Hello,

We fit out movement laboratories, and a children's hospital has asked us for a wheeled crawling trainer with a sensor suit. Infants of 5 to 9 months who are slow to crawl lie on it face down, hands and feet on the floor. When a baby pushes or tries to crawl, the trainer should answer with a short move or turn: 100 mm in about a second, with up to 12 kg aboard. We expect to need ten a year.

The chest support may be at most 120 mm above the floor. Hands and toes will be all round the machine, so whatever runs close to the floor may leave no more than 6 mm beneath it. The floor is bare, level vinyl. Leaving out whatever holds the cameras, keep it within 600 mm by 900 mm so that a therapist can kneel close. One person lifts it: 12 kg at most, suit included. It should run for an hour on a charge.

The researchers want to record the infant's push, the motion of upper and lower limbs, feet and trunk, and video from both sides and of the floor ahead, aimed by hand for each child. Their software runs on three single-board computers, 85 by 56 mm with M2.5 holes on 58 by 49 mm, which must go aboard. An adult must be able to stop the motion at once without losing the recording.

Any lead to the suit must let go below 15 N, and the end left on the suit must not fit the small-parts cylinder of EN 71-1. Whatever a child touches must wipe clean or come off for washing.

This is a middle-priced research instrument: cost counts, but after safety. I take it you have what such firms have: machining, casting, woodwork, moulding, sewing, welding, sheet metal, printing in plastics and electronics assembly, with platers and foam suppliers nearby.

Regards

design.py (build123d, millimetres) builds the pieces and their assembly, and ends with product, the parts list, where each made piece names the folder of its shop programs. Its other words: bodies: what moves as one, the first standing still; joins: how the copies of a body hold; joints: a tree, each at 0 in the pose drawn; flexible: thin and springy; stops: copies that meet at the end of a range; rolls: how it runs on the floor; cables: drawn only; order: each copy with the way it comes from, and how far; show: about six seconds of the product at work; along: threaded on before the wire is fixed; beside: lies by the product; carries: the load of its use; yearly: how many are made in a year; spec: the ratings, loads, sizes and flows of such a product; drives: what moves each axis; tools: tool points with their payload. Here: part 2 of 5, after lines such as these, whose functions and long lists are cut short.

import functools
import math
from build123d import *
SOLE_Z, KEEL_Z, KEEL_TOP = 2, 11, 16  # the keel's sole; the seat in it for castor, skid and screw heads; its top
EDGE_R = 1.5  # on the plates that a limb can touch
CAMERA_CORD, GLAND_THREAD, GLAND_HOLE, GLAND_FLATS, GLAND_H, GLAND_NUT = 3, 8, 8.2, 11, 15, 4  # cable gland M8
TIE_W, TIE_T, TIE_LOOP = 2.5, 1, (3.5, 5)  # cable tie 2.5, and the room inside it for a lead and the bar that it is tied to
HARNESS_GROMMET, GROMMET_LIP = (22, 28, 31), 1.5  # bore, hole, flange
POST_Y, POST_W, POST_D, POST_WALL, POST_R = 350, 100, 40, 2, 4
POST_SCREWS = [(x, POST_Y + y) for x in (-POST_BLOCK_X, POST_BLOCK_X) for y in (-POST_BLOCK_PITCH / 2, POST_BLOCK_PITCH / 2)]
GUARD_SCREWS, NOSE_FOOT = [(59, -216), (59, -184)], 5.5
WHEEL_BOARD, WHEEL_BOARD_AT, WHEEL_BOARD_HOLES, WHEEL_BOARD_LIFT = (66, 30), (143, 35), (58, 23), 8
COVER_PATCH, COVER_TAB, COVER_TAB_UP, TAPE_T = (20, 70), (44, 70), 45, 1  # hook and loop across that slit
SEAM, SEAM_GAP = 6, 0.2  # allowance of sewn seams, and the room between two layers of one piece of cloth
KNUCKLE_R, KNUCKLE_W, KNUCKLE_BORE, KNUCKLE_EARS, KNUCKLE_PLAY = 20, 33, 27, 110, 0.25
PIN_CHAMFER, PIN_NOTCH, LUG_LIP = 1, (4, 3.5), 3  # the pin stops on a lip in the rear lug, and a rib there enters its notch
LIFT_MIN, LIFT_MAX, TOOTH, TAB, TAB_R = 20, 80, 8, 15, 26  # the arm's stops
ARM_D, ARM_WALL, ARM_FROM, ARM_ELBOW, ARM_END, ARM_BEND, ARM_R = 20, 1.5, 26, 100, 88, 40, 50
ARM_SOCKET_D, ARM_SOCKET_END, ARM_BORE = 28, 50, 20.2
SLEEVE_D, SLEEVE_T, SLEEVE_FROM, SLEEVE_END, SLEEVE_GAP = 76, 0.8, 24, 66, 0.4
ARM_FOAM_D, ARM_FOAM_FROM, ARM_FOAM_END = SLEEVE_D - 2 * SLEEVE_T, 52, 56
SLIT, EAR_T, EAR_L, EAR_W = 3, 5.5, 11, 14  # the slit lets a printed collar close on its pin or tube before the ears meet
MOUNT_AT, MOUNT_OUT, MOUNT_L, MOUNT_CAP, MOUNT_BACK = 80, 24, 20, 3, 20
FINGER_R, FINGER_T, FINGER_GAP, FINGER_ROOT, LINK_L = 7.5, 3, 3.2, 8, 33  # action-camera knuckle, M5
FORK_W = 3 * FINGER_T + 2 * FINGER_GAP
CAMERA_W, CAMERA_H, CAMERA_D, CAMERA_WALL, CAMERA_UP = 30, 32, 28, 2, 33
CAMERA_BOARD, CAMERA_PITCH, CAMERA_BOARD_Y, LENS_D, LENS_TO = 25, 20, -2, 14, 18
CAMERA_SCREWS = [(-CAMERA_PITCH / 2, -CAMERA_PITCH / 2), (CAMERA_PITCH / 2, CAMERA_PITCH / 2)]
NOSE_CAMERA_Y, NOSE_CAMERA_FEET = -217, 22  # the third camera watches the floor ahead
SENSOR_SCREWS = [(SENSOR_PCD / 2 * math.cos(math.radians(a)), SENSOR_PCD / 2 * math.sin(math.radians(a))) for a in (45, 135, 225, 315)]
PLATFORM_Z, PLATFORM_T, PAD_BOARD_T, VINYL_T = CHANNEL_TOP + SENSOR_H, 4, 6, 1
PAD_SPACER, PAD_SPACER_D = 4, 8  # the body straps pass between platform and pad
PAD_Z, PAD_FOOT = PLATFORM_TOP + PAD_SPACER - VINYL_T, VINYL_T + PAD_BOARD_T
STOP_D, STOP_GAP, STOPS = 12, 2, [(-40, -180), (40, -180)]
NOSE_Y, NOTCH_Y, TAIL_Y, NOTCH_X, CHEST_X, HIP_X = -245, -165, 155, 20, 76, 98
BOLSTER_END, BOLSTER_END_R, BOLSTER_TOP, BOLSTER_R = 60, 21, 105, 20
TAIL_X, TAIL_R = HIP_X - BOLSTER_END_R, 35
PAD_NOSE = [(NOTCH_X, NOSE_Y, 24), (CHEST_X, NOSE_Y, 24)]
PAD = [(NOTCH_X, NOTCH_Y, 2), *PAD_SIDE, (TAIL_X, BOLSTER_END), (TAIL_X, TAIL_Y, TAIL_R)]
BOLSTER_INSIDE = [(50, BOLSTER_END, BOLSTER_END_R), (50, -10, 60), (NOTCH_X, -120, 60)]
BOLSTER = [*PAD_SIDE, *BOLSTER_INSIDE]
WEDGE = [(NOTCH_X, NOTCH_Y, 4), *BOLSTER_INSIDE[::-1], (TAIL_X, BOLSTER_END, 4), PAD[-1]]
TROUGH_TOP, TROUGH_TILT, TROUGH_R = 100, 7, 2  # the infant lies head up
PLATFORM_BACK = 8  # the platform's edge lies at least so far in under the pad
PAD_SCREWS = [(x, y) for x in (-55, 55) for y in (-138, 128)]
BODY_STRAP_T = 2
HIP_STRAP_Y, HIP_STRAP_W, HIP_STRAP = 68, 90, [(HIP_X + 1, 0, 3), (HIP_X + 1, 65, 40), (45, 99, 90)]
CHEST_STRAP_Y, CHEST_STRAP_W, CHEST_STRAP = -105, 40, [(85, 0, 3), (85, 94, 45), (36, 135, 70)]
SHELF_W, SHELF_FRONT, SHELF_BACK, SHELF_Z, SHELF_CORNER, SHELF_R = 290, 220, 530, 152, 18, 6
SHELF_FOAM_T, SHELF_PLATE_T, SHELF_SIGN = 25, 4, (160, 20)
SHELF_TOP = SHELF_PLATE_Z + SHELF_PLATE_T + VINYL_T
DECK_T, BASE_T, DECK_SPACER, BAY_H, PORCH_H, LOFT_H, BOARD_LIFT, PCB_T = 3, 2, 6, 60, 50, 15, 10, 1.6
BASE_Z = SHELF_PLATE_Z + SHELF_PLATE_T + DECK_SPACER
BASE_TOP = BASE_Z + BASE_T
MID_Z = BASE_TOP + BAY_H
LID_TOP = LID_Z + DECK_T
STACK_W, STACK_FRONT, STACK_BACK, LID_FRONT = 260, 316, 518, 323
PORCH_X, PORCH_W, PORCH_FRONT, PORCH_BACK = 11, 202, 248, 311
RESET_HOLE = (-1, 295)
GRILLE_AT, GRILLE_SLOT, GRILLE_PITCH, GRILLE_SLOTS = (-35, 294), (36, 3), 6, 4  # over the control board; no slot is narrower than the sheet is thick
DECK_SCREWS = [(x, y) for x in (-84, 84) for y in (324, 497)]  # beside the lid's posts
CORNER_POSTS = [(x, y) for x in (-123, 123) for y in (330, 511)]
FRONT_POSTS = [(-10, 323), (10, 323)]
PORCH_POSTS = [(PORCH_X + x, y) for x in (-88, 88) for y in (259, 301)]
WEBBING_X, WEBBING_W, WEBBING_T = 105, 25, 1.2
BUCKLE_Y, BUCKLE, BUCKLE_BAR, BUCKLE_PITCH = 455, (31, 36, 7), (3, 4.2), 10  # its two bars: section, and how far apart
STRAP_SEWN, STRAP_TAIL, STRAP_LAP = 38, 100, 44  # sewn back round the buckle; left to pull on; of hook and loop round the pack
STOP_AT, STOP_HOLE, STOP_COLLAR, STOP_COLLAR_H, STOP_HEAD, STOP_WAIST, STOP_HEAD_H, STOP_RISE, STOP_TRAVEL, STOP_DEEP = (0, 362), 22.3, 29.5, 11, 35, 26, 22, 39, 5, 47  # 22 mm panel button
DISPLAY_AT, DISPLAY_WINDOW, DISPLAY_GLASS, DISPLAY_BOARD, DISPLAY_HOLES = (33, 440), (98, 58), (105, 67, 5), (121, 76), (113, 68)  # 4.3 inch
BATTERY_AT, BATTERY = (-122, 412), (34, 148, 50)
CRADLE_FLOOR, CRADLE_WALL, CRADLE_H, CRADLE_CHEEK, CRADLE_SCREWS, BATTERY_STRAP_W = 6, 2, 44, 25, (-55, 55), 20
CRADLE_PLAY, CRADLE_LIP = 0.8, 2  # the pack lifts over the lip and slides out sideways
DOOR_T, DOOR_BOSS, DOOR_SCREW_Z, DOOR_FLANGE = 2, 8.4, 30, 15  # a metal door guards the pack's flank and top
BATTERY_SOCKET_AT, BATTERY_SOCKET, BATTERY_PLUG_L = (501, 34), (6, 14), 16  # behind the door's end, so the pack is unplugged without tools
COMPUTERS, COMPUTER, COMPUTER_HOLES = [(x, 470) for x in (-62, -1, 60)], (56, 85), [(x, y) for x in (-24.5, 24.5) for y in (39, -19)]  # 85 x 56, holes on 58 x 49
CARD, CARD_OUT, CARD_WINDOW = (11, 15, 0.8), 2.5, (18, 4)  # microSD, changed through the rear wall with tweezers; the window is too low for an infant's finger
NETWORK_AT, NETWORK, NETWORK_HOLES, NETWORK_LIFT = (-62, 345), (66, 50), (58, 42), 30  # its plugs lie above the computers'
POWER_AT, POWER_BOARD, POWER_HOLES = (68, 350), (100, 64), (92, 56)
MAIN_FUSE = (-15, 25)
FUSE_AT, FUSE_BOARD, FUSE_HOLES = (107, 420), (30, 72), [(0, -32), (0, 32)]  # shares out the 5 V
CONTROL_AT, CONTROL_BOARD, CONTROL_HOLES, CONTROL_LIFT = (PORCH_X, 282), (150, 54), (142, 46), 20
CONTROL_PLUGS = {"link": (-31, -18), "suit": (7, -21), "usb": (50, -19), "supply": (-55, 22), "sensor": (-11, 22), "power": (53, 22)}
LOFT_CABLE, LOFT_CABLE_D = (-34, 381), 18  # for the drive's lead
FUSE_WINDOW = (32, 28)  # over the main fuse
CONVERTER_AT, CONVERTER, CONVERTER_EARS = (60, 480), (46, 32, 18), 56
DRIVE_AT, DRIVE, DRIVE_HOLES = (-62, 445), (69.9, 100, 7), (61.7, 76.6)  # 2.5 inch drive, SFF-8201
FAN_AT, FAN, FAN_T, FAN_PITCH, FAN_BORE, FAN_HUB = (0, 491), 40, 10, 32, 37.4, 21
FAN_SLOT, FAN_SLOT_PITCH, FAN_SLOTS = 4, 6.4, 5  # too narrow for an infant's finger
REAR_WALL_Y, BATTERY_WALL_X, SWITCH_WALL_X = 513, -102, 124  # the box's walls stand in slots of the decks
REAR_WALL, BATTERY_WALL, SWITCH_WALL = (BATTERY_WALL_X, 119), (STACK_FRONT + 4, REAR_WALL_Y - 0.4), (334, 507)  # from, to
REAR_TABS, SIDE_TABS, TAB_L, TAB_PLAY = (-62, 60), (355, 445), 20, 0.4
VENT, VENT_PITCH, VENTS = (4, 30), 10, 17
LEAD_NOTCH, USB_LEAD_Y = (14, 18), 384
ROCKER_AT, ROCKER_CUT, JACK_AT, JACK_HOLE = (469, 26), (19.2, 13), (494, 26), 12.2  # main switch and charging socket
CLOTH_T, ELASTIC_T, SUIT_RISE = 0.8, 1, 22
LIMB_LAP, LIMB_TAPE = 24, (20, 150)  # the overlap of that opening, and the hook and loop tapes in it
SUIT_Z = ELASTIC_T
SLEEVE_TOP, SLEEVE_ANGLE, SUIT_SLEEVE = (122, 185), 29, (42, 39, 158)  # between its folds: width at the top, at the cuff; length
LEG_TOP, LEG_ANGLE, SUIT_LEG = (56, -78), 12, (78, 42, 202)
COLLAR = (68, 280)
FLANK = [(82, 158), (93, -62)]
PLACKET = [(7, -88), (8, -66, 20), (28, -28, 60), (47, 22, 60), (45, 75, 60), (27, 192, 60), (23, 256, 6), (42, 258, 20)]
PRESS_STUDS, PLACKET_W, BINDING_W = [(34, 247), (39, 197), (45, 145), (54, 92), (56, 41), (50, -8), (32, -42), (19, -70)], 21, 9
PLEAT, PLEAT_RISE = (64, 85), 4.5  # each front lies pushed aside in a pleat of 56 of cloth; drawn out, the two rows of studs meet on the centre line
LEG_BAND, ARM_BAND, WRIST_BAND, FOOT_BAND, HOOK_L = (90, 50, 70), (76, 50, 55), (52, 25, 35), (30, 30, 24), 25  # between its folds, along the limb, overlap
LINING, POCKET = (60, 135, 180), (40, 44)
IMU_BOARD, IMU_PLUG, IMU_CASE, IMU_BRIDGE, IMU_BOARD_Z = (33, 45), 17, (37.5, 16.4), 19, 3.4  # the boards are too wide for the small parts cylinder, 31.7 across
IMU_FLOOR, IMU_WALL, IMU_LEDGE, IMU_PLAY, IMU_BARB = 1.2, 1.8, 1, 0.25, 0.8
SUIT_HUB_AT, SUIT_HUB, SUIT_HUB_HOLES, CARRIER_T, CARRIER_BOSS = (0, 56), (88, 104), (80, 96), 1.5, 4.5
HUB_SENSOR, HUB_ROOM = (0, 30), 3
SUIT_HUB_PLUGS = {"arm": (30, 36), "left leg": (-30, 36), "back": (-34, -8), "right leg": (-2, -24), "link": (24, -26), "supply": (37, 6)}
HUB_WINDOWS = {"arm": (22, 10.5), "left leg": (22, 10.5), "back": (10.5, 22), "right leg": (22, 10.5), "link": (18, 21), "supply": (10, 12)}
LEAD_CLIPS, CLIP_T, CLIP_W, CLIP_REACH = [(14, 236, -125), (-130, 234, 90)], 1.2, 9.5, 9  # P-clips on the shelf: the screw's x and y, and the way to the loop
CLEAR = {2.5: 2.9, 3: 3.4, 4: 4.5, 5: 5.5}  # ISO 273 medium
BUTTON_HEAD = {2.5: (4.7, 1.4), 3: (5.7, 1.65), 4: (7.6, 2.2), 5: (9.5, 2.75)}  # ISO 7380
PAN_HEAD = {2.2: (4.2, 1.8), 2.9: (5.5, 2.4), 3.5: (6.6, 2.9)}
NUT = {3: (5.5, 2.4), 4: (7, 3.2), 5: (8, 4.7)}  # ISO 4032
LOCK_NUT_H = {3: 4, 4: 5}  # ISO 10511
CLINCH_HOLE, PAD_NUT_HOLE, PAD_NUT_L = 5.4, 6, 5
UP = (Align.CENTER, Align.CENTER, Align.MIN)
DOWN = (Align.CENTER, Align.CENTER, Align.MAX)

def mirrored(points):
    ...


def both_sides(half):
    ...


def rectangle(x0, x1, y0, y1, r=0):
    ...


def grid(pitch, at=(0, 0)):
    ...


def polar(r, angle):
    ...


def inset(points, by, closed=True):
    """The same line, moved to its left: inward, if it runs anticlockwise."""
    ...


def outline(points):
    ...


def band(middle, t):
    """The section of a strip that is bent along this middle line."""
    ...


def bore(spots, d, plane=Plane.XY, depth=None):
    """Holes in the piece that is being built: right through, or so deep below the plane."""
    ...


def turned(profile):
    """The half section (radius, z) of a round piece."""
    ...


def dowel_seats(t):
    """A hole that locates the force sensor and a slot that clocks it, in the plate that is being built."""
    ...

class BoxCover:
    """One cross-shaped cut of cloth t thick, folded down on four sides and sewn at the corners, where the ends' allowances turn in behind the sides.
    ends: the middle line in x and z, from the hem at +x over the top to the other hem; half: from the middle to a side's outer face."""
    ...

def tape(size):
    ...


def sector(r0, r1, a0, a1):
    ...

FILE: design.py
def clamp_ears(place, r, long, beyond=0):
    """Two ears on a collar of outside radius r about the place's z, and a slit that runs so far beyond them; they point along its x, and an M4 screw crosses them along its y."""
    with Locations(place):
        with Locations((r - 4, 0, 0)):
            Box(EAR_L + 4, 2 * EAR_T + SLIT, long, align=(Align.MIN, Align.CENTER, Align.CENTER))
        with Locations((0, 0, beyond / 2)):
            Box(r + EAR_L, SLIT, long + abs(beyond) + 0.01, align=(Align.MIN, Align.CENTER, Align.CENTER), mode=Mode.SUBTRACT)
    seat = Plane(ear_seat(place, r))
    bore([(0, 0)], CLEAR[4], seat, 2 * EAR_T + SLIT)
    with BuildSketch(mode=Mode.PRIVATE) as pocket:
        RegularPolygon(NUT[4][0] / 2 + 0.1, 6, major_radius=False, rotation=30)
    extrude(seat.offset(2 - 2 * EAR_T - SLIT) * pocket.sketch, -4, mode=Mode.SUBTRACT)


def ear_seat(place, r):
    return place * Location((r + EAR_L / 2 - 0.5, EAR_T + SLIT / 2, 0), (-90, 0, 0))


PIN_CLAMP = Rot(0, -KNUCKLE_EARS, 0) * Rot(90, 0, 0)
TUBE_CLAMP = Location(Plane((ARM_SOCKET_END - EAR_W / 2, 0, 0), (0, 0, -1), (1, 0, 0)))
KNUCKLE_CABLE, LEAD_WAY = ARM_FROM - 6, 9.5


def make_arm_knuckle():
    """The arm leaves along x; the pin lies along y."""
    with BuildPart() as knuckle:
        Cylinder(KNUCKLE_R, KNUCKLE_W, rotation=(90, 0, 0))
        fillet(knuckle.edges().filter_by(GeomType.CIRCLE), 1.5)
        with Locations(Plane.YZ):
            Cylinder(ARM_SOCKET_D / 2, ARM_SOCKET_END, align=UP)
        low, high = -90 + TOOTH - LIFT_MIN, -90 - TOOTH - LIFT_MAX
        for a0, a1 in ((low, low + TAB), (high - TAB, high)):
            extrude(sector(KNUCKLE_R - 2, TAB_R, a0, a1), KNUCKLE_W / 2 - 3, both=True)
        clamp_ears(PIN_CLAMP, KNUCKLE_R, KNUCKLE_W)
        clamp_ears(TUBE_CLAMP, ARM_SOCKET_D / 2, EAR_W, ARM_FROM + EAR_W + 1 - ARM_SOCKET_END)
        r, end = KNUCKLE_BORE / 2, KNUCKLE_W / 2
        revolve(outline([(0, -end), (r + PIN_CHAMFER, -end), (r, PIN_CHAMFER - end), (r, end - PIN_CHAMFER), (r + PIN_CHAMFER, end), (0, end)]), Axis.Y, mode=Mode.SUBTRACT)
        bore([(0, 0)], ARM_BORE, Plane.YZ.offset(ARM_SOCKET_END), ARM_SOCKET_END - ARM_FROM)
        bore([(0, 0)], ARM_D - 2 * ARM_WALL, Plane.YZ.offset(ARM_FROM), 10)
        bore([(KNUCKLE_CABLE + 1, 0)], LEAD_WAY, Plane.XY.offset(KNUCKLE_R), KNUCKLE_R)  # the camera's lead comes out here
        with Locations((ARM_FROM, 0, 0)):
            Box(ARM_FROM - KNUCKLE_CABLE - 1, LEAD_WAY, ARM_BORE / 2 + 0.5, align=(Align.MAX, Align.CENTER, Align.MIN), mode=Mode.SUBTRACT)  # the tube's shoulder is open toward that way
    return knuckle.part


ELBOW = Pos(0, 0, ARM_ELBOW) * Rot(0, -ARM_BEND, 0)
ARM_TANGENT = ARM_R * math.tan(math.radians(ARM_BEND / 2))


def make_arm_tube():
    with BuildPart() as tube:
        with BuildLine() as path:
            FilletPolyline((0, 0, ARM_FROM), ELBOW.position, (ELBOW * Pos(0, 0, ARM_END)).position, radius=ARM_R)
        with BuildSketch(Plane.XY.offset(ARM_FROM)):
            Circle(ARM_D / 2)
            Circle(ARM_D / 2 - ARM_WALL, mode=Mode.SUBTRACT)
        sweep(path=path.line)
    return tube.part


MITRE = Plane.XY.rotated((0, -ARM_BEND / 2, 0))


def mitred_tube(d, wall, long, seam=0):
    """Stands on the mitre of the elbow, which is at the origin; its short side is at +x."""
    with BuildPart() as tube:
        with BuildSketch(Plane.XY.offset(-d / 2)):
            Circle(d / 2)
            Circle(d / 2 - wall, mode=Mode.SUBTRACT)
            if seam:
                Rectangle(d, seam, align=(Align.MAX, Align.CENTER), mode=Mode.SUBTRACT)
        extrude(amount=long + d / 2)
        split(bisect_by=MITRE)
    return tube.part


def make_inner_arm_foam():
    return mitred_tube(ARM_FOAM_D, (ARM_FOAM_D - ARM_D) / 2, ARM_ELBOW - ARM_FOAM_FROM)


def make_outer_arm_foam():
    return mitred_tube(ARM_FOAM_D, (ARM_FOAM_D - ARM_D) / 2, ARM_FOAM_END)


def arm_sleeve(long, foam_long):
    """A disc, slit like the sleeve and sewn into it, closes the foam's end."""
    with BuildPart() as sleeve:
        add(mitred_tube(SLEEVE_D, SLEEVE_T, long, SLEEVE_GAP))
        with BuildSketch(Plane.XY.offset(foam_long)):
            Circle((SLEEVE_D - SLEEVE_T) / 2)
            Circle(ARM_D / 2, mode=Mode.SUBTRACT)
            Rectangle(SLEEVE_D, SLEEVE_GAP, align=(Align.MAX, Align.CENTER), mode=Mode.SUBTRACT)
        extrude(amount=SLEEVE_T)
    return sleeve.part


def make_inner_arm_sleeve():
    return arm_sleeve(ARM_ELBOW - SLEEVE_FROM, ARM_ELBOW - ARM_FOAM_FROM)


def make_outer_arm_sleeve():
    return arm_sleeve(SLEEVE_END, ARM_FOAM_END)


def fingers(place, at, root):
    """Fingers about the place's x axis, from their round ends to z = root."""
    with BuildSketch(mode=Mode.PRIVATE) as finger:
        Circle(FINGER_R)
        with Locations((0, root / 2)):
            Rectangle(2 * FINGER_R, abs(root))
        Circle(CLEAR[5] / 2, mode=Mode.SUBTRACT)
    for x in at:
        extrude(place * (Plane.YZ.offset(x - FINGER_T / 2) * finger.sketch), FINGER_T)


def two_fingers():
    fingers(Location(), (-(FINGER_T + FINGER_GAP) / 2, (FINGER_T + FINGER_GAP) / 2), FINGER_ROOT + 2)


def three_fingers(place):
    fingers(place, (-FINGER_T - FINGER_GAP, 0, FINGER_T + FINGER_GAP), -FINGER_ROOT)
    with BuildSketch(mode=Mode.PRIVATE) as boss:
        Circle(FINGER_R - 0.8)
        RegularPolygon(NUT[5][0] / 2 + 0.1, 6, major_radius=False, mode=Mode.SUBTRACT)
    extrude(place * (Plane.YZ.offset(FORK_W / 2) * boss.sketch), 4)  # keeps the nut from turning


MOUNT_KNUCKLE = Rot(90, 0, 0) * Pos(0, 0, MOUNT_OUT)
MOUNT_END = ARM_END - MOUNT_AT
MOUNT_CLAMP = Location((0, 0, MOUNT_END - MOUNT_L + EAR_W / 2), (0, 0, 90))


def make_camera_mount():
    """A slit cup on the tube's end, with the first knuckle on its side."""
    with BuildPart() as mount:
        with Locations((0, 0, MOUNT_END - MOUNT_L)):
            Cylinder(ARM_SOCKET_D / 2, MOUNT_L + MOUNT_CAP, align=UP)
        fillet(mount.edges().group_by(Axis.Z)[-1], 2)
        with Locations(MOUNT_KNUCKLE * Pos(0, 0, -FINGER_ROOT)):
            Box(FORK_W, 2 * FINGER_R, 8, align=DOWN)
        three_fingers(MOUNT_KNUCKLE)
        side = lambda s: (-FINGER_R * math.cos(math.radians(MOUNT_BACK)) - s * math.sin(math.radians(MOUNT_BACK)), s * math.cos(math.radians(MOUNT_BACK)) - FINGER_R * math.sin(math.radians(MOUNT_BACK)))
        tip = side(FINGER_ROOT + 1.5)
        horn = [side(3), tip, (MOUNT_END - MOUNT_L, tip[1]), (MOUNT_END - MOUNT_L, -13), (-FINGER_R, -13), (-FINGER_R, -FINGER_ROOT), (-8.2, -FINGER_ROOT)]
        extrude(MOUNT_KNUCKLE * (Plane.YZ * outline(horn)), FINGER_T + FINGER_GAP / 2 - 0.5, both=True)  # stops the link short of the sleeve
        clamp_ears(MOUNT_CLAMP, ARM_SOCKET_D / 2, EAR_W, MOUNT_L - EAR_W - 1)
        bore([(0, 0)], ARM_BORE, Plane.XY.offset(MOUNT_END), MOUNT_L)
        bore([(0, 0)], LEAD_WAY, Plane.XY.offset(MOUNT_END + MOUNT_CAP), MOUNT_CAP)
    return mount.part


LINK_END = Pos(0, 0, LINK_L) * Rot(0, 0, 90)


def make_camera_link():
    with BuildPart() as link:
        with Locations((0, 0, FINGER_ROOT + 2)):
            Box(2 * FINGER_R, FORK_W, LINK_L - 2 * FINGER_ROOT - 2, align=UP)
        two_fingers()
        three_fingers(LINK_END)
    return link.part


CAMERA_BACK_Y = CAMERA_WALL - CAMERA_D / 2


def camera_box():
    """Looks along +y, and is open at the back."""
    with BuildPart() as box:
        extrude(Plane.XZ.offset(-CAMERA_BACK_Y) * outline(rectangle(-CAMERA_W / 2, CAMERA_W / 2, -CAMERA_H / 2, CAMERA_H / 2, 2)), CAMERA_WALL - CAMERA_D)
        fillet(box.faces().sort_by(Axis.Y)[-1].edges(), 1)
        Box(CAMERA_W - 2 * CAMERA_WALL, CAMERA_D - 2 * CAMERA_WALL, CAMERA_H - 2 * CAMERA_WALL, mode=Mode.SUBTRACT)
        seat = Plane.XZ.offset(-CAMERA_BOARD_Y - PCB_T)
        with Locations(*[seat.location * Pos(x * 1.06, z * 1.1) for x, z in grid((CAMERA_PITCH, CAMERA_PITCH))]):
            Box(6, 7, CAMERA_D / 2 - CAMERA_BOARD_Y - PCB_T - 1, align=DOWN)
        bore(CAMERA_SCREWS, 1.75, seat, 10)
        bore([(0, 0)], LENS_D + 1, Plane.XZ)
    return box.part


def make_camera_case():
    with BuildPart() as case:
        with Locations((0, 0, CAMERA_UP)):
            add(camera_box())
        with BuildSketch(Plane.XY.offset(FINGER_ROOT + 2)):
            Rectangle(2 * FINGER_R, 2 * FINGER_R)
        with BuildSketch(Plane((0, CAMERA_WALL / 2, CAMERA_UP - CAMERA_H / 2))):
            Rectangle(CAMERA_W - 6, CAMERA_D - 6)
        loft()
        two_fingers()
    return case.part


def make_nose_camera_case():
    with BuildPart() as case:
        add(camera_box())
        for x0, x1 in ((CAMERA_W / 2 - CAMERA_WALL, NOSE_CAMERA_FEET + 6), (-NOSE_CAMERA_FEET - 6, CAMERA_WALL - CAMERA_W / 2)):
            extrude(Plane.XY.offset(-CAMERA_H / 2) * outline(rectangle(x0, x1, -7, 7, 1)), NOSE_FOOT)
        bore(both_sides([(NOSE_CAMERA_FEET, 0)]), CLEAR[4])
    return case.part


CAMERA_LEAD, CAMERA_TONGUE = (3, -8), 4
CAMERA_TIE = Pos(CAMERA_LEAD[0], CAMERA_BACK_Y + TIE_W, CAMERA_LEAD[1] + TIE_LOOP[1] - CAMERA_CORD / 2) * Rot(0, 180, 0)


def make_camera_back():
    """The lead is tied to a tongue inside, so that a pull ends at the wall and not at the board's plug"""
    with BuildPart() as back:
        inside = Plane.XZ.offset(-CAMERA_BACK_Y)
        extrude(inside * outline(rectangle(-CAMERA_W / 2, CAMERA_W / 2, -CAMERA_H / 2, CAMERA_H / 2, 2)), CAMERA_WALL)
        with Locations(*[inside.location * Pos(x, z) for x, z in CAMERA_SCREWS]):
            Cylinder(2.4, CAMERA_BOARD_Y - CAMERA_BACK_Y, align=DOWN)  # press the board on its seats
        with Locations(CAMERA_TIE * Pos(0, -TIE_W)):
            Box(TIE_LOOP[0], CAMERA_TONGUE, TIE_LOOP[1] - CAMERA_CORD, align=(Align.CENTER, Align.MIN, Align.MIN))
        bore(CAMERA_SCREWS, 2.5, Plane.XZ)
        bore([CAMERA_LEAD], CAMERA_CORD + 0.4, Plane.XZ.offset(CAMERA_D / 2), CAMERA_WALL)
    return back.part


# ---- Platform and pad
STOP_H, STOP_TAP = PLATFORM_Z - KEEL_TOP - STOP_GAP, 12


def make_overload_stop():
    with BuildPart() as stop:
        Cylinder(STOP_D / 2, STOP_H, align=UP)
        bore([(0, 0)], 4, Plane.XY.offset(STOP_TAP), STOP_TAP)
    return stop.part


PLATFORM = inset(both_sides([PAD[0], *PAD_NOSE, (CHEST_X, TAIL_Y, TAIL_R)]), PLATFORM_BACK)


def make_platform():
    with BuildPart() as platform:
        extrude(outline(PLATFORM), PLATFORM_T)
        fillet(platform.edges().filter_by(Plane.XY), EDGE_R)
        bore(SENSOR_SCREWS, CLEAR[5])
        dowel_seats(PLATFORM_T)
        bore(PAD_SCREWS, CLEAR[4])
    return platform.part


# The pad is three box cushions on one board. Each has an upright strip, its boxing; its top panel and the underside reach a seam's allowance in behind that strip, and are sewn to it
def make_pad_board():
    with BuildPart() as board:
        extrude(outline(inset(both_sides(PAD), 3 * VINYL_T)), PAD_BOARD_T)
        bore(PAD_SCREWS, PAD_NUT_HOLE)
    return board.part


def board_form(under, foot):
    """The underside's outside, face up, or what lies so far under it, down to foot."""
    with BuildPart() as form:
        extrude(Plane.XY.offset(foot) * outline(inset(both_sides(PAD), VINYL_T + under)), PAD_FOOT - under - foot)
        fillet(form.edges().group_by(Axis.Z)[-1], 2 * VINYL_T - under)
    return form.part


def make_pad_underside():
    """Its allowance is turned up round the board's edge. It shuts board and foam in, so that the pad is wiped clean"""
    with BuildPart() as panel:
        add(board_form(0, 0))
        add(board_form(VINYL_T, 0), mode=Mode.SUBTRACT)
        bore(PAD_SCREWS, PAD_SPACER_D)
    return panel.part


BOLSTER_SEAM = BOLSTER_TOP - PAD_Z - BOLSTER_R + VINYL_T


def bolster(under, foot):
    """The outside of the right bolster's top panel, or what lies so far under it, down to foot."""
    with BuildPart() as roll:
        extrude(Plane.XY.offset(foot) * outline(inset(BOLSTER, VINYL_T + under)), BOLSTER_TOP - PAD_Z - under - foot)
        fillet(roll.edges().group_by(Axis.Z)[-1], BOLSTER_R - VINYL_T - under)
    return roll.part


def make_right_bolster():
    return bolster(VINYL_T, PAD_FOOT)


def make_left_bolster():
    return mirror(make_right_bolster(), about=Plane.YZ)


def make_right_bolster_top():
    with BuildPart() as panel:
        add(bolster(0, BOLSTER_SEAM - SEAM))
        add(bolster(VINYL_T, PAD_FOOT), mode=Mode.SUBTRACT)
    return panel.part


def make_left_bolster_top():
    return mirror(make_right_bolster_top(), about=Plane.YZ)


def trough_plane(under):
    return Plane((0, NOTCH_Y, TROUGH_TOP - PAD_Z)).rotated((-TROUGH_TILT, 0, 0)).offset(-under)


def wedge(under, foot, r=0):
    """The outside of the wedge's top panel, or what lies so far under it, down to foot."""
    with BuildPart() as block:
        extrude(Plane.XY.offset(foot) * outline(inset(both_sides(WEDGE), VINYL_T + under)), BOLSTER_TOP)
        split(bisect_by=trough_plane(under), keep=Keep.BOTTOM)
        if r:
            fillet(block.faces().filter_by(trough_plane(under))[0].edges(), r)
    return block.part


def make_pad_wedge():
    return wedge(VINYL_T, PAD_FOOT)


def make_pad_cover():
    """The wedge's top panel, on which the infant lies."""
    with BuildPart() as panel:
        add(wedge(0, 0, TROUGH_R))
        add(wedge(VINYL_T, 0, TROUGH_R - VINYL_T), mode=Mode.SUBTRACT)
        split(bisect_by=trough_plane(TROUGH_R + SEAM))
    return panel.part


def lapped(points):
    """The middle line of a boxing inside this outline. It starts on the outline's closing side, and ends there with its allowance over that start."""
    middle = inset(points, VINYL_T / 2)
    a, b = Vector(middle[-1][:2]), Vector(middle[0][:2])
    along = (b - a).normalized()
    on_side = lambda s, out=0: tuple((a + b) / 2 + along * s + along.cross(Vector(0, 0, 1)) * out)[:2]
    return [on_side(0), *middle, (*on_side(-7), 2), (*on_side(-2, VINYL_T + SEAM_GAP), 2), on_side(SEAM, VINYL_T + SEAM_GAP)]


# The runs on which a boxing stands on the board; elsewhere it comes down over the board's edge.
BOLSTER_BOXING, BOLSTER_RUNS = lapped(BOLSTER), [[(TAIL_X, BOLSTER_END), *BOLSTER_INSIDE, (NOTCH_X, NOTCH_Y - 2)]]
WEDGE_RUN = [(NOTCH_X - 5, NOTCH_Y), *WEDGE[:-1], (TAIL_X, BOLSTER_END + 5)]
WEDGE_BOXING, WEDGE_RUNS = lapped([*mirrored(WEDGE)[::-1], *WEDGE]), [WEDGE_RUN, mirrored(WEDGE_RUN)]


def boxing(line, runs, top):
    with BuildPart() as strip:
        extrude(band(line, VINYL_T), BOLSTER_TOP)
        split(bisect_by=top, keep=Keep.BOTTOM)
        for run in runs:
            extrude(band(run, 3 * VINYL_T), PAD_FOOT, dir=(0, 0, 1), mode=Mode.SUBTRACT)
    return strip.part


def make_right_bolster_boxing():
    return boxing(BOLSTER_BOXING, BOLSTER_RUNS, Plane.XY.offset(BOLSTER_SEAM))


def make_left_bolster_boxing():
    return mirror(make_right_bolster_boxing(), about=Plane.YZ)


def make_wedge_boxing():
    return boxing(WEDGE_BOXING, WEDGE_RUNS, trough_plane(TROUGH_R))


def strap_line(half):
    """One band with hooks on one face and loops on the other: over the infant's back, down, under the pad, and over its own first end.
    It has no holes, so its whole width bears on the pad's board; opened, it is drawn out sideways for washing."""
    far = both_sides(half)[len(half):]
    line = [(0, 0), *half, far[0], ((far[0][0] + far[1][0]) / 2, (far[0][1] + far[1][1]) / 2)]
    under = [(-x, *rest) for x, *rest in line[:0:-1]]
    return [*under, half[0], *inset(line, -BODY_STRAP_T - SEAM_GAP, closed=False)[2:]]


def body_strap(half, width):
    with BuildPart() as strap:
        extrude(Plane.XZ * band(strap_line(half), BODY_STRAP_T), width / 2, both=True)
    return strap.part


def make_hip_strap():
    return body_strap(HIP_STRAP, HIP_STRAP_W)


def make_chest_strap():
    return body_strap(CHEST_STRAP, CHEST_STRAP_W)


# ---- Shelf
SHELF = rectangle(-SHELF_W / 2, SHELF_W / 2, SHELF_FRONT, SHELF_BACK, SHELF_CORNER)
SHELF_WINDOWS = [rectangle(x0, x1, y0, y1, 10) for x0, x1 in ((-120, -20), (20, 120)) for y0, y1 in ((243, 305), (430, 486))] + [rectangle(x0, x1, 338, 400, 10) for x0, x1 in ((-120, -62), (62, 120))]
SINK_D, SPACER_HOLE, CLIP_SCREWS = 9, 9, [clip[:2] for clip in LEAD_CLIPS]
FILL_X, FILL_Y, FILL_NOTCH = SHELF_W / 2 - VINYL_T, (SHELF_FRONT + VINYL_T, SHELF_BACK - VINYL_T), (SEAM + 2, VINYL_T + SEAM_GAP)  # the padding's corners are cut back for the cover's seams
SHELF_FILL = both_sides([(FILL_X - FILL_NOTCH[0], FILL_Y[0]), (FILL_X - FILL_NOTCH[0], FILL_Y[0] + FILL_NOTCH[1]), (FILL_X, FILL_Y[0] + FILL_NOTCH[1], 2),
                         (FILL_X, FILL_Y[1] - FILL_NOTCH[1], 2), (FILL_X - FILL_NOTCH[0], FILL_Y[1] - FILL_NOTCH[1]), (FILL_X - FILL_NOTCH[0], FILL_Y[1])])

def make_shelf_plate():
    with BuildPart() as plate:
        extrude(outline(inset(SHELF, SHELF_R)), SHELF_PLATE_T)
        for window in SHELF_WINDOWS:
            extrude(outline(window), SHELF_PLATE_T, mode=Mode.SUBTRACT)
        bore([(0, POST_Y)], HARNESS_GROMMET[1])
        bore(DECK_SCREWS, 4)
        bore(CLIP_SCREWS, 3)
        with Locations(*[(x, y, SHELF_PLATE_T) for x, y in POST_SCREWS]):
            CounterSinkHole(CLEAR[4] / 2, SINK_D / 2, counter_sink_angle=90)
    return plate.part


def make_shelf_foam():
    with BuildPart() as foam:
        extrude(outline(SHELF_FILL), SHELF_FOAM_T)
        extrude(outline(rectangle(-POST_W / 2 - 3, POST_W / 2 + 3, POST_Y - POST_D / 2, POST_Y + POST_D / 2, POST_R)), SHELF_FOAM_T, mode=Mode.SUBTRACT)
    return foam.part


def make_shelf_underside():
    with BuildPart() as panel:
        extrude(outline(SHELF_FILL), VINYL_T)
        extrude(outline(rectangle(-POST_W / 2 - 3, POST_W / 2 + 3, POST_Y - POST_D / 2 - 1, POST_Y + POST_D / 2 + 1, POST_R)), VINYL_T, mode=Mode.SUBTRACT)
    return panel.part


SHELF_Y, SHELF_COVER_X, SHELF_COVER_H = (SHELF_FRONT + SHELF_BACK) / 2, (SHELF_W - VINYL_T) / 2, SHELF_TOP - SHELF_Z - VINYL_T / 2
SHELF_COVER = BoxCover(both_sides([(SHELF_COVER_X, 0), (SHELF_COVER_X, SHELF_COVER_H)]), SHELF_BACK - SHELF_Y, VINYL_T)
SHELF_COVER_HOLES = [([(0, POST_Y - SHELF_Y)], HARNESS_GROMMET[2]), ([(x, y - SHELF_Y) for x, y in DECK_SCREWS], SPACER_HOLE), ([(x, y - SHELF_Y) for x, y in CLIP_SCREWS], CLEAR[3])]


def make_shelf_cover():
    return SHELF_COVER.build(*SHELF_COVER_HOLES)


def make_shelf_sign():
    """Sewn on the cover's rear, and printed: Do not lean on these corners"""
    return tape(SHELF_SIGN)


# ---- Electronics stack
SMALL_POSTS = [(x + u, y + v) for x, y in COMPUTERS for u, v in COMPUTER_HOLES] + grid(POWER_HOLES, POWER_AT) + [(FUSE_AT[0] + x, FUSE_AT[1] + y) for x, y in FUSE_HOLES]
NETWORK_POSTS = grid(NETWORK_HOLES, NETWORK_AT)
CONTROL_POSTS = grid(CONTROL_HOLES, CONTROL_AT)
CRADLE_SPOTS = [(BATTERY_AT[0], BATTERY_AT[1] + y) for y in CRADLE_SCREWS]
WALL_SLOTS = [rectangle(x - TAB_L / 2, x + TAB_L / 2, REAR_WALL_Y, REAR_WALL_Y + DECK_T) for x in REAR_TABS] + [
    rectangle(x, x + DECK_T, y - TAB_L / 2, y + TAB_L / 2) for x in (BATTERY_WALL_X, SWITCH_WALL_X) for y in SIDE_TABS]
CONVERTER_SPOTS = [(CONVERTER_AT[0] + x, CONVERTER_AT[1]) for x in (-CONVERTER_EARS / 2, CONVERTER_EARS / 2)]
FAN_SPOTS = grid((FAN_PITCH, FAN_PITCH), FAN_AT)
PORCH = rectangle(PORCH_X - PORCH_W / 2, PORCH_X + PORCH_W / 2, PORCH_FRONT, PORCH_BACK, 12)
STRAP_SLOT = WEBBING_X - WEBBING_W / 2 - 2
BASE_DECK = [(-STACK_W / 2 + 8, PORCH_FRONT, 3), PORCH[1], (PORCH[1][0], PORCH_BACK, 3), (STRAP_SLOT, PORCH_BACK, 2), (STRAP_SLOT, STACK_FRONT, 2), (STACK_W / 2, STACK_FRONT, 3), (STACK_W / 2, STACK_BACK, 3),
             (-SHELF_W / 2, STACK_BACK, 6), (-SHELF_W / 2, STACK_FRONT, 6), (-STACK_W / 2 + 8, STACK_FRONT, 3)]


def wall_slots():
    for slot in WALL_SLOTS:
        extrude(outline(inset(slot, -TAB_PLAY / 2)), DECK_T, mode=Mode.SUBTRACT)


def make_base_deck():
    """Metal, since it carries the stack and the blow on the stop button, and lies between the pack and the infant's legs."""
    with BuildPart() as deck:
        extrude(outline(BASE_DECK), BASE_T)
        bore([(0, POST_Y)], HARNESS_GROMMET[1])
        bore(DECK_SCREWS, CLEAR[4])
        bore(CORNER_POSTS + FRONT_POSTS + PORCH_POSTS + CRADLE_SPOTS, CLEAR[3])
        bore(SMALL_POSTS + CONTROL_POSTS + NETWORK_POSTS, CLEAR[2.5])
        wall_slots()
    return deck.part


def make_middle_deck():
    with BuildPart() as deck:
        extrude(outline(rectangle(-STACK_W / 2, STACK_W / 2, STACK_FRONT, STACK_BACK, 3)), DECK_T)
        extrude(outline(rectangle(STOP_AT[0] - 19, STOP_AT[0] + 19, STOP_AT[1] - 23, STOP_AT[1] + 23, 4)), DECK_T, mode=Mode.SUBTRACT)
        with BuildSketch():
            with Locations((POWER_AT[0] + MAIN_FUSE[0], POWER_AT[1] + MAIN_FUSE[1])):
                RectangleRounded(*FUSE_WINDOW, 4)
            for x in (FAN_SLOT_PITCH * (k - (FAN_SLOTS - 1) / 2) for k in range(FAN_SLOTS)):
                with Locations((FAN_AT[0] + x, FAN_AT[1])):
                    SlotOverall(round(math.sqrt(FAN_BORE ** 2 - 4 * x ** 2)) - 1, FAN_SLOT, rotation=90)
        extrude(amount=DECK_T, mode=Mode.SUBTRACT)
        bore([LOFT_CABLE], LOFT_CABLE_D)
        bore(CORNER_POSTS + FRONT_POSTS + CONVERTER_SPOTS + FAN_SPOTS + grid(DRIVE_HOLES, DRIVE_AT), CLEAR[3])
        wall_slots()
    return deck.part


def make_lid():
    """Metal, since it takes the blow on the stop button."""
    with BuildPart() as lid:
        extrude(outline(rectangle(-STACK_W / 2, STACK_W / 2, LID_FRONT, STACK_BACK, 3)), DECK_T)
        (x, y), (w, h) = DISPLAY_AT, DISPLAY_WINDOW
        extrude(outline(rectangle(x - w / 2, x + w / 2, y - h / 2, y + h / 2, 2)), DECK_T, mode=Mode.SUBTRACT)
        bore([STOP_AT], STOP_HOLE)
        bore(CORNER_POSTS, CLEAR[3])
        bore(grid(DISPLAY_HOLES, DISPLAY_AT), CLEAR[2.5])
    return lid.part


def make_porch_roof():
    with BuildPart() as roof:
        extrude(outline(PORCH), DECK_T)
        bore(PORCH_POSTS, CLEAR[3])
        bore([RESET_HOLE], 5)
        with BuildSketch():
            with Locations(GRILLE_AT), GridLocations(0, GRILLE_PITCH, 1, GRILLE_SLOTS):
                SlotOverall(*GRILLE_SLOT)
        extrude(amount=DECK_T, mode=Mode.SUBTRACT)
    return roof.part


def round_a_bar(side, long):
    """A strap's end: along the lid to the buckle's rear (1) or front (-1) bar, round it, and back on itself for so long."""
    low, r = LID_TOP + WEBBING_T / 2, 1.5 * WEBBING_T
    turn, high, flat = (BUCKLE_PITCH - BUCKLE_BAR[0] - WEBBING_T) / 2, low + BUCKLE_BAR[1] + WEBBING_T, low + WEBBING_T + SEAM_GAP
    return [(BUCKLE_Y + side * y, *rest) for y, *rest in ((turn, low, r), (turn, high, r), (turn + 5, high, r), (turn + 10, flat, r), (turn + 10 + long, flat))]


def stack_strap_line(foot):
    """From the tail, round the decks' edges and under the base's screw heads, to the end that is sewn round the buckle; the base's front edge is at y = foot."""
    under = BASE_Z - BUTTON_HEAD[2.5][1]
    front = [(STACK_FRONT, MID_Z + DECK_T, 1.2), (foot, under, 1.2)] if foot == STACK_FRONT else [(foot, BASE_TOP + 1, 1.2), (foot, under, 1.2)]
    edges = inset([(LID_FRONT, LID_TOP, 1.2), *front, (STACK_BACK, under, 1.2), (STACK_BACK, LID_TOP, 1.2)], -WEBBING_T / 2)
    return [*round_a_bar(-1, STRAP_TAIL)[::-1], *edges, *round_a_bar(1, STRAP_SEWN)]


def battery_strap_line():
    """Up the pack's outer flank, round pack and cradle, and up that flank again."""
    inner, outer, start = -BATTERY[0] / 2, -BATTERY[0] / 2 - WEBBING_T - SEAM_GAP, CRADLE_FLOOR + 2
    top = CRADLE_FLOOR + BATTERY[2]
    return inset([(inner, start), (inner, top, 3), (-inner, top, 3), (-inner, 1.5, 3), (outer, 1.5, 4), (outer, start + STRAP_LAP)], WEBBING_T / 2, closed=False)


LEFT_STRAP, RIGHT_STRAP, BATTERY_STRAP = stack_strap_line(PORCH_FRONT), stack_strap_line(STACK_FRONT), battery_strap_line()


def webbing(line, width, plane):
    with BuildPart() as strap:
        extrude(plane * band(line, WEBBING_T), width / 2, both=True)
    return strap.part


def make_left_stack_strap():
    return webbing(LEFT_STRAP, WEBBING_W, Plane.YZ)


def make_right_stack_strap():
    return webbing(RIGHT_STRAP, WEBBING_W, Plane.YZ)


def make_battery_strap():
    return webbing(BATTERY_STRAP, BATTERY_STRAP_W, Plane.XZ)


CRADLE_ROOM = (BATTERY[0] / 2 + CRADLE_PLAY, BATTERY[1] / 2 + CRADLE_PLAY)
DOOR_X, DOOR_L, DOOR_TOP = -CRADLE_ROOM[0] - CRADLE_WALL, 2 * (CRADLE_ROOM[1] + DOOR_BOSS), BAY_H - TAB_PLAY - DOOR_T / 2
DOOR = [(DOOR_X - DOOR_T / 2, TAB_PLAY), (DOOR_X - DOOR_T / 2, DOOR_TOP, 1.5 * DOOR_T), (DOOR_X - DOOR_T + DOOR_FLANGE, DOOR_TOP)]
DOOR_SCREWS = both_sides([((DOOR_L - DOOR_BOSS) / 2, DOOR_SCREW_Z)])


def make_battery_door():
    with BuildPart() as door:
        extrude(Plane.XZ * band(DOOR, DOOR_T), DOOR_L / 2, both=True)
        bore(DOOR_SCREWS, CLEAR[3], Plane.YZ)
    return door.part


def make_battery_cradle():
    w, l = CRADLE_ROOM
    with BuildPart() as cradle:
        extrude(outline(rectangle(-w - CRADLE_WALL, w + CRADLE_WALL, -l - CRADLE_WALL, l + CRADLE_WALL, 3)), CRADLE_H)
        with Locations((0, 0, CRADLE_FLOOR)):
            Box(2 * w, 2 * l, CRADLE_H, align=UP, mode=Mode.SUBTRACT)
            Box(4 * w, 2 * (l - CRADLE_CHEEK), CRADLE_H, align=UP, mode=Mode.SUBTRACT)
        with Locations((-w, 0, CRADLE_FLOOR + CRADLE_LIP)):
            Box(2 * w, 2 * l, CRADLE_H, align=UP, mode=Mode.SUBTRACT)
        strap_way = outline(rectangle(-2 * w, 2 * w, -1, CRADLE_H)) - outline(rectangle(-BATTERY[0] / 2, BATTERY[0] / 2, 1.5, 2 * CRADLE_H, 3))
        extrude(Plane.XZ * strap_way, BATTERY_STRAP_W / 2 + 1, both=True, mode=Mode.SUBTRACT)
        with Locations(*[(DOOR_X + DOOR_BOSS / 2, y) for y, _ in DOOR_SCREWS]):
            Box(DOOR_BOSS, DOOR_BOSS, CRADLE_H, align=UP)
        bore(DOOR_SCREWS, 4, Plane.YZ.offset(DOOR_X + 5.5), 5.5)
        bore([(0, y) for y in CRADLE_SCREWS], 4, Plane.XY.offset(5), 5)
    return cradle.part


def box_wall(span, tabs, notch=None):
    """The outline of a wall that lies flat: x along it, y up from the base deck."""
    with BuildSketch(mode=Mode.PRIVATE) as wall:
        add(outline(rectangle(*span, 0, BAY_H - TAB_PLAY)))
        with Locations(*[(x, BAY_H / 2) for x in tabs]):
            Rectangle(TAB_L, BAY_H + 2 * (DECK_T - TAB_PLAY))
        if notch:
            with Locations((notch, BAY_H)):
                RectangleRounded(LEAD_NOTCH[0], 2 * LEAD_NOTCH[1], 5, mode=Mode.SUBTRACT)
    return wall.sketch


def make_rear_wall():
    with BuildPart() as wall:
        with BuildSketch():
            add(box_wall(REAR_WALL, REAR_TABS))
            with Locations((0, BAY_H / 2)), GridLocations(VENT_PITCH, 0, VENTS, 1):
                SlotOverall(VENT[1], VENT[0], rotation=90, mode=Mode.SUBTRACT)
            with Locations(*[(x, BOARD_LIFT + CARD_SEAT[2]) for x, _ in COMPUTERS]):
                RectangleRounded(*CARD_WINDOW, 1, mode=Mode.SUBTRACT)
        extrude(amount=DECK_T)
    return wall.part


def make_battery_wall():
    with BuildPart() as wall:
        with BuildSketch():
            add(box_wall(BATTERY_WALL, SIDE_TABS))
            with Locations(BATTERY_SOCKET_AT):
                Rectangle(BATTERY_SOCKET[0] + 0.3, BATTERY_SOCKET[1] + 0.3, mode=Mode.SUBTRACT)
        extrude(amount=DECK_T)
    return wall.part


def make_switch_wall():
    with BuildPart() as wall:
        with BuildSketch():
            add(box_wall(SWITCH_WALL, SIDE_TABS, USB_LEAD_Y))
            with Locations(ROCKER_AT):
                Rectangle(*ROCKER_CUT, mode=Mode.SUBTRACT)
        extrude(amount=DECK_T)
        bore([JACK_AT], JACK_HOLE)
    return wall.part


def bare_board(size, holes=(), socket=None, corner=2):
    with BuildPart() as board:
        extrude(outline(rectangle(-size[0] / 2, size[0] / 2, -size[1] / 2, size[1] / 2, corner)), PCB_T)
        if holes:
            bore(holes, 2.7)
        if socket:
            bore([(socket[0] + x, socket[1] - 1.3) for x in (-5.7, 5.7)], 3.2)  # the pegs of an RJ45 socket
    return board.part


def make_wheel_board():
    return bare_board(WHEEL_BOARD, grid(WHEEL_BOARD_HOLES))


def make_power_board():
    return bare_board(POWER_BOARD, grid(POWER_HOLES))


def make_fuse_board():
    return bare_board(FUSE_BOARD, FUSE_HOLES)


def make_control_board():
    return bare_board(CONTROL_BOARD, grid(CONTROL_HOLES), CONTROL_PLUGS["link"])


def make_suit_hub_board():
    return bare_board(SUIT_HUB, grid(SUIT_HUB_HOLES), SUIT_HUB_PLUGS["link"])


def make_sensor_board():
    """Its plug at +y takes the ribbon from the hub, the one at -y passes it on. The case's latches catch its square corners."""
    return bare_board(IMU_BOARD, corner=0)


def fold(a, b, z, rise, t):
    """Half a tube to the right of a to b, with its axis at z, between two layers that lie rise apart."""
    along = Vector(b[0] - a[0], b[1] - a[1])
    with BuildSketch(mode=Mode.PRIVATE) as half:
        Circle((rise + t) / 2)
        Circle((rise - t) / 2, mode=Mode.SUBTRACT)
        split(bisect_by=Plane.YZ)
    extrude(Plane((a[0], a[1], z), along.normalized().cross(Vector(0, 0, 1)), -along) * half.sketch, along.length, dir=along)


def folded(face, folds, t):
    """Cloth that lies at z = -t..0 and is folded down and under along each (a, b, flap, rise); the face lies to the left of a to b, and the flap ends up rise lower."""
    with BuildPart() as cloth:
        extrude(outline(face), -t)
        for a, b, flap, rise in folds:
            fold(a, b, -(rise + t) / 2, rise, t)
            extrude(Plane.XY.offset(-rise) * outline([a, b, *flap]), -t)
    return cloth.part


def flat_tube(top, cuff, long, rises, lap):
    """Face and folds of a tube that runs down -y. Its edges overlap underneath, the left one inside."""
    face = [(-top / 2, 0), (-cuff / 2, -long), (cuff / 2, -long), (top / 2, 0)]
    return face, [(face[0], face[1], [(lap / 2, -long), (lap / 2, 0)], rises[0]), (face[2], face[3], [(-lap / 2, 0), (-lap / 2, -long)], rises[1])]


LIMB_RISES = (SUIT_RISE - CLOTH_T - 2 * TAPE_T, SUIT_RISE)
SLEEVE_TUBE, LEG_TUBE = flat_tube(*SUIT_SLEEVE, LIMB_RISES, LIMB_LAP), flat_tube(*SUIT_LEG, LIMB_RISES, LIMB_LAP)


def limb_top(at, angle, width):
    """The inner and the outer end of the seam where the right sleeve or leg joins the body."""
    return [(at[0] + x, at[1] + y) for x, y in (polar(-width / 2, angle), polar(width / 2, angle))]


def hem(a, b):
    """A fold along a to b, with its seam allowance."""
    along = Vector(b[0] - a[0], b[1] - a[1]).normalized()
    inward = Vector(-along.Y, along.X) * SEAM
    return a, b, [tuple(Vector(b) + inward - along * SEAM)[:2], tuple(Vector(a) + inward + along * SEAM)[:2]], SUIT_RISE - CLOTH_T


def crossing(a, b, x):
    return x, a[1] + (b[1] - a[1]) * (x - a[0]) / (b[0] - a[0])


ARMHOLE, LEGHOLE = limb_top(SLEEVE_TOP, SLEEVE_ANGLE, SUIT_SLEEVE[0]), limb_top(LEG_TOP, LEG_ANGLE, SUIT_LEG[0])
SUIT_SIDE = [*LEGHOLE, FLANK[1], FLANK[0], (FLANK[0][0] + 2, FLANK[0][1] + 8), *ARMHOLE, COLLAR]
PLEAT_FOOT, PLEAT_HEAD = [crossing(*LEGHOLE, x) for x in PLEAT], [crossing(COLLAR, end, x) for end, x in zip((PLACKET[-1], ARMHOLE[1]), PLEAT)]
# A front's three layers, from below: the flank's, the pleat's, and the one with the studs
SUIT_FRONT = [PLEAT_FOOT[0], *SUIT_SIDE[1:], PLEAT_HEAD[0]]
SUIT_PLEAT = [*PLEAT_FOOT, *PLEAT_HEAD[::-1]]
SUIT_FLAP = [LEGHOLE[0], PLEAT_FOOT[1], *PLEAT_HEAD[::-1], *PLACKET[::-1]]
SUIT_FOLDS = [hem(FLANK[1], FLANK[0]), hem(ARMHOLE[1], COLLAR)]
STUD_HOLE = 2.5


def make_suit_back():
    with BuildPart() as back:
        extrude(outline(both_sides([PLACKET[0], *SUIT_SIDE, (38, 263, 60)])), CLOTH_T)
    return back.part


def make_right_suit_front():
    with BuildPart() as front:
        add(folded(SUIT_FRONT, SUIT_FOLDS, CLOTH_T))
        fold(PLEAT_HEAD[0], PLEAT_FOOT[0], (PLEAT_RISE - CLOTH_T) / 2, PLEAT_RISE, CLOTH_T)
        extrude(Plane.XY.offset(PLEAT_RISE) * outline(SUIT_PLEAT), -CLOTH_T)
        fold(PLEAT_FOOT[1], PLEAT_HEAD[1], (3 * PLEAT_RISE - CLOTH_T) / 2, PLEAT_RISE, CLOTH_T)
        extrude(Plane.XY.offset(2 * PLEAT_RISE) * outline(SUIT_FLAP), -CLOTH_T)
        bore(PRESS_STUDS, STUD_HOLE, Plane.XY.offset(2 * PLEAT_RISE), CLOTH_T)
    return front.part


def make_placket_band():
    """Doubles the front's edge under the studs, and binds the neck."""
    edge = [*PLACKET, PLEAT_HEAD[0]]
    neck = inset(edge[-3:], -BINDING_W, closed=False)[1:]
    inner = [(x + PLACKET_W, y, *r) for x, y, *r in PLACKET[1:-2]]
    with BuildPart() as strip:
        extrude(outline([LEGHOLE[0], crossing(*LEGHOLE, PLACKET[0][0] + PLACKET_W), *inner, neck[0][:2], neck[1], *edge[::-1]]), CLOTH_T)
        bore(PRESS_STUDS, STUD_HOLE)
    return strip.part


def make_left_suit_front():
    return mirror(make_right_suit_front(), about=Plane.YZ)


def make_suit_sleeve():
    return folded(*SLEEVE_TUBE, CLOTH_T)


def make_suit_leg():
    return folded(*LEG_TUBE, CLOTH_T)


def make_limb_hook_tape():
    return tape(LIMB_TAPE)


def make_limb_loop_tape():
    return tape(LIMB_TAPE)


def band_line(wide, _, lap):
    """Loop-faced elastic, open at both ends: sewn on at the first, round the limb, and over itself, where the hook tab on its last end grips at any girth.
    The leg's closes round 300 at most, the arm's 255, the wrist's 190 and the foot's 135; they need 275, 185, 165 and 125."""
    low, high = ELASTIC_T / 2, SUIT_Z + SUIT_RISE + CLOTH_T + ELASTIC_T / 2
    side, r, start, over = (wide + high - low) / 2, (high - low) / 2 - ELASTIC_T, wide / 2 - SEAM, high + 2 * ELASTIC_T
    return [(start, high), (-side, high, r), (-side, low, r), (side, low, r), (side, over, r), (start - lap, over)]


def limb_band(sizes):
    with BuildPart() as strip:
        extrude(Plane.XZ * band(band_line(*sizes), ELASTIC_T), sizes[1] / 2, both=True)
    return strip.part


def make_leg_band():
    return limb_band(LEG_BAND)


def make_arm_band():
    return limb_band(ARM_BAND)


def make_wrist_band():
    return limb_band(WRIST_BAND)


def make_foot_band():
    """The foot's sensor is sewn on its middle, and rides on the instep."""
    return limb_band(FOOT_BAND)


def hook_tab(wide):
    with BuildPart() as tab:
        extrude(outline(rectangle(0, HOOK_L, -wide / 2, wide / 2, 3)), ELASTIC_T)
    return tab.part


def make_wide_hook_tab():
    return hook_tab(LEG_BAND[1])


def make_narrow_hook_tab():
    return hook_tab(WRIST_BAND[1])


POCKET_TUBE = flat_tube(POCKET[0], *POCKET, (SUIT_RISE - 3 * CLOTH_T - SEAM_GAP, SUIT_RISE - 2 * CLOTH_T), LIMB_LAP)


def make_neck_pocket():
    return folded(*POCKET_TUBE, CLOTH_T)


def make_spine_lining():
    with BuildPart() as lining:
        extrude(outline(rectangle(-LINING[0] / 2, LINING[0] / 2, -LINING[1] / 2, LINING[1] / 2, 4)), CLOTH_T)
    return lining.part


def make_sensor_case():
    """Floor, rails and bridge are one closed ring, with a smooth face toward the infant. The board slides in from +y to the end wall, and two latches close behind it."""
    (w, h), edge, end = IMU_CASE, IMU_BOARD[0] / 2 + IMU_PLAY, IMU_BOARD[1] / 2 + IMU_PLAY
    ledge, groove = IMU_BOARD[0] / 2 - IMU_LEDGE, IMU_BOARD_Z + PCB_T + IMU_PLAY
    rail, tip, slit = groove + 1.5, end + 3, 0.6
    with BuildPart() as case:
        extrude(outline(rectangle(-edge - IMU_WALL, edge + IMU_WALL, -end - IMU_WALL, tip, 1.5)), rail)
        extrude(Plane.XZ * outline([(-w / 2, 0), (w / 2, 0), (w / 2, h, 1.5), (-w / 2, h, 1.5)]), IMU_BRIDGE / 2, both=True)
        room = both_sides([(ledge - 1, IMU_FLOOR), (ledge - 1, IMU_BOARD_Z), (edge, IMU_BOARD_Z), (edge, groove), (ledge, groove), (ledge, h - IMU_WALL)])
        extrude(Plane.XZ.offset(end) * outline(room), end + tip, dir=(0, 1, 0), mode=Mode.SUBTRACT)
        catch = IMU_BOARD[0] / 2 - IMU_BARB
        for side in (-1, 1):
            with Locations((side * (edge - slit / 2), IMU_BRIDGE / 2)):
                Box(slit, tip, IMU_BOARD_Z, align=(Align.CENTER, Align.MIN, Align.MIN), mode=Mode.SUBTRACT)  # frees the rail's end as a latch
            barb = [(side * x, y) for x, y in ((catch, end), (edge + 0.2, end), (edge + 0.2, tip - 0.2), (catch, end + 0.6))]
            extrude(Plane.XY.offset(groove) * outline(barb), PCB_T - IMU_PLAY, dir=(0, 0, -1))
        bore(grid((ledge, IMU_BOARD[1] - 20)), 1.4, Plane.XY.offset(IMU_FLOOR), IMU_FLOOR)  # eyes for the thread
    return case.part


HUB_OUTLINE = rectangle(-SUIT_HUB[0] / 2 - 3, SUIT_HUB[0] / 2 + 3, -SUIT_HUB[1] / 2 - 3, SUIT_HUB[1] / 2 + 3, 6)
HUB_RECESS, HUB_SCREW_SEAT = inset(HUB_OUTLINE, 2.5), 3


def make_hub_cover():
    """It stands on the carrier's rim, and leaves only the plugs open."""
    with BuildPart() as cover:
        extrude(outline(HUB_OUTLINE), HUB_ROOM + CARRIER_T)
        fillet(cover.edges().group_by(Axis.Z)[-1], 1.2)
        extrude(outline(HUB_RECESS), HUB_ROOM, mode=Mode.SUBTRACT)
        with Locations(*grid(SUIT_HUB_HOLES)):
            Cylinder(3.4, HUB_ROOM, align=UP)
        bore(grid(SUIT_HUB_HOLES), 2.5)
        bore(grid(SUIT_HUB_HOLES), 4.6, Plane.XY.offset(HUB_ROOM + CARRIER_T), HUB_ROOM + CARRIER_T - HUB_SCREW_SEAT)
        with BuildSketch():
            for name, size in HUB_WINDOWS.items():
                with Locations(SUIT_HUB_PLUGS[name]):
                    Rectangle(*size)
            with Locations(SUIT_HUB_PLUGS["link"]):
                Rectangle(HUB_WINDOWS["link"][0], SUIT_HUB[1] / 2, align=(Align.CENTER, Align.MAX))  # the way of the link's plug
        extrude(amount=HUB_ROOM + CARRIER_T, mode=Mode.SUBTRACT)
    return cover.part


def make_hub_carrier():
    with BuildPart() as carrier:
        extrude(outline(HUB_OUTLINE), CARRIER_T + CARRIER_BOSS + PCB_T)
        extrude(Plane.XY.offset(CARRIER_T) * outline(HUB_RECESS), SUIT_RISE, mode=Mode.SUBTRACT)
        with Locations(*grid(SUIT_HUB_HOLES)):
            Cylinder(3, CARRIER_T + CARRIER_BOSS, align=UP)
        bore(grid(SUIT_HUB_HOLES), 1.75)
        bore(grid((SUIT_HUB[0] - 8, SUIT_HUB[1] / 2)), 2)  # eyes for the thread
    return carrier.part


# ---- Standard parts
def hexagon(flats):
    with BuildSketch(mode=Mode.PRIVATE) as sketch:
        RegularPolygon(flats / 2, 6, major_radius=False)
    return sketch.sketch


def shank(d, long):
    return [(0, -long), (0.38 * d, -long), (d / 2, 0.12 * d - long)]


def button_screw(d, long):
    head, high = BUTTON_HEAD[d]
    with BuildPart() as screw:
        revolve(turned([*shank(d, long), (d / 2, 0), (head / 2, 0), (head / 2, 0.15 * high), (0.45 * head, 0.4 * high), (0.22 * head + 0.1 * d, high), (0, high)]), Axis.Z)
        extrude(Plane.XY.offset(high) * hexagon(0.6 * d), -0.6 * high, mode=Mode.SUBTRACT)
    return screw.part


def cap_screw(d, long):
    head = 1.5 * d + 1
    with BuildPart() as screw:
        revolve(turned([*shank(d, long), (d / 2, 0), (head / 2, 0), (head / 2, 0.9 * d), (0.45 * head, d), (0, d)]), Axis.Z)
        extrude(Plane.XY.offset(d) * hexagon(0.78 * d), -0.55 * d, mode=Mode.SUBTRACT)
    return screw.part


def sunk_screw(d, long):
    with BuildPart() as screw:
        revolve(turned([*shank(d, long), (d / 2, -0.62 * d), (1.12 * d, 0), (0, 0)]), Axis.Z)
        extrude(hexagon(0.63 * d), -0.44 * d, mode=Mode.SUBTRACT)
    return screw.part


def set_screw(d, long):
    with BuildPart() as screw:
        revolve(turned([*shank(d, long), (d / 2, 0), (0, 0)]), Axis.Z)
        extrude(hexagon(d / 2), -d / 2, mode=Mode.SUBTRACT)
    return screw.part


def tapping_screw(d, long):
    head, high = PAN_HEAD[d]
    with BuildPart() as screw:
        revolve(turned([(0, -long), (0.1 * d, -long), (d / 2, 0.8 * d - long), (d / 2, 0), (head / 2, 0), (head / 2, 0.58 * high), (head / 3, high), (0, high)]), Axis.Z)
        with Locations((0, 0, high)):
            for turn in (0, 90):
                Box(0.55 * head, 0.12 * head, high, rotation=(0, 0, turn), mode=Mode.SUBTRACT)
    return screw.part


def make_thumb_screw():
    with BuildPart() as screw:
        revolve(turned([*shank(5, 20), (2.5, 0), (5, 0), (5, 7.5), (10, 7.5, 0.6), (10, 11.5, 0.6), (0, 11.5)]), Axis.Z)
        bore([polar(10.6, 20 * k) for k in range(18)], 2)
    return screw.part


def nut(d):
    with BuildPart() as part:
        extrude(hexagon(NUT[d][0]), NUT[d][1])
        bore([(0, 0)], d)
    return part.part


def lock_nut(d):
    with BuildPart() as part:
        extrude(hexagon(NUT[d][0]), NUT[d][1])
        Cylinder(0.47 * NUT[d][0], LOCK_NUT_H[d], align=UP)
        chamfer(part.edges().group_by(Axis.Z)[-1], 0.5)
        bore([(0, 0)], d)
    return part.part


def make_pad_nut():
    """Knocked in from the far side, so that the screw draws its flange onto the wood; its barbs are left out"""
    with BuildPart() as part:
        revolve(turned([(2, -PAD_NUT_L), (PAD_NUT_HOLE / 2, -PAD_NUT_L), (PAD_NUT_HOLE / 2, 0), (4.5, 0), (4.5, 1), (2, 1)]), Axis.Z)
    return part.part


def ring(inside, outside, long, align=UP):
    with BuildPart() as part:
        Cylinder(outside / 2, long, align=align)
        if inside:
            bore([(0, 0)], inside)
    return part.part
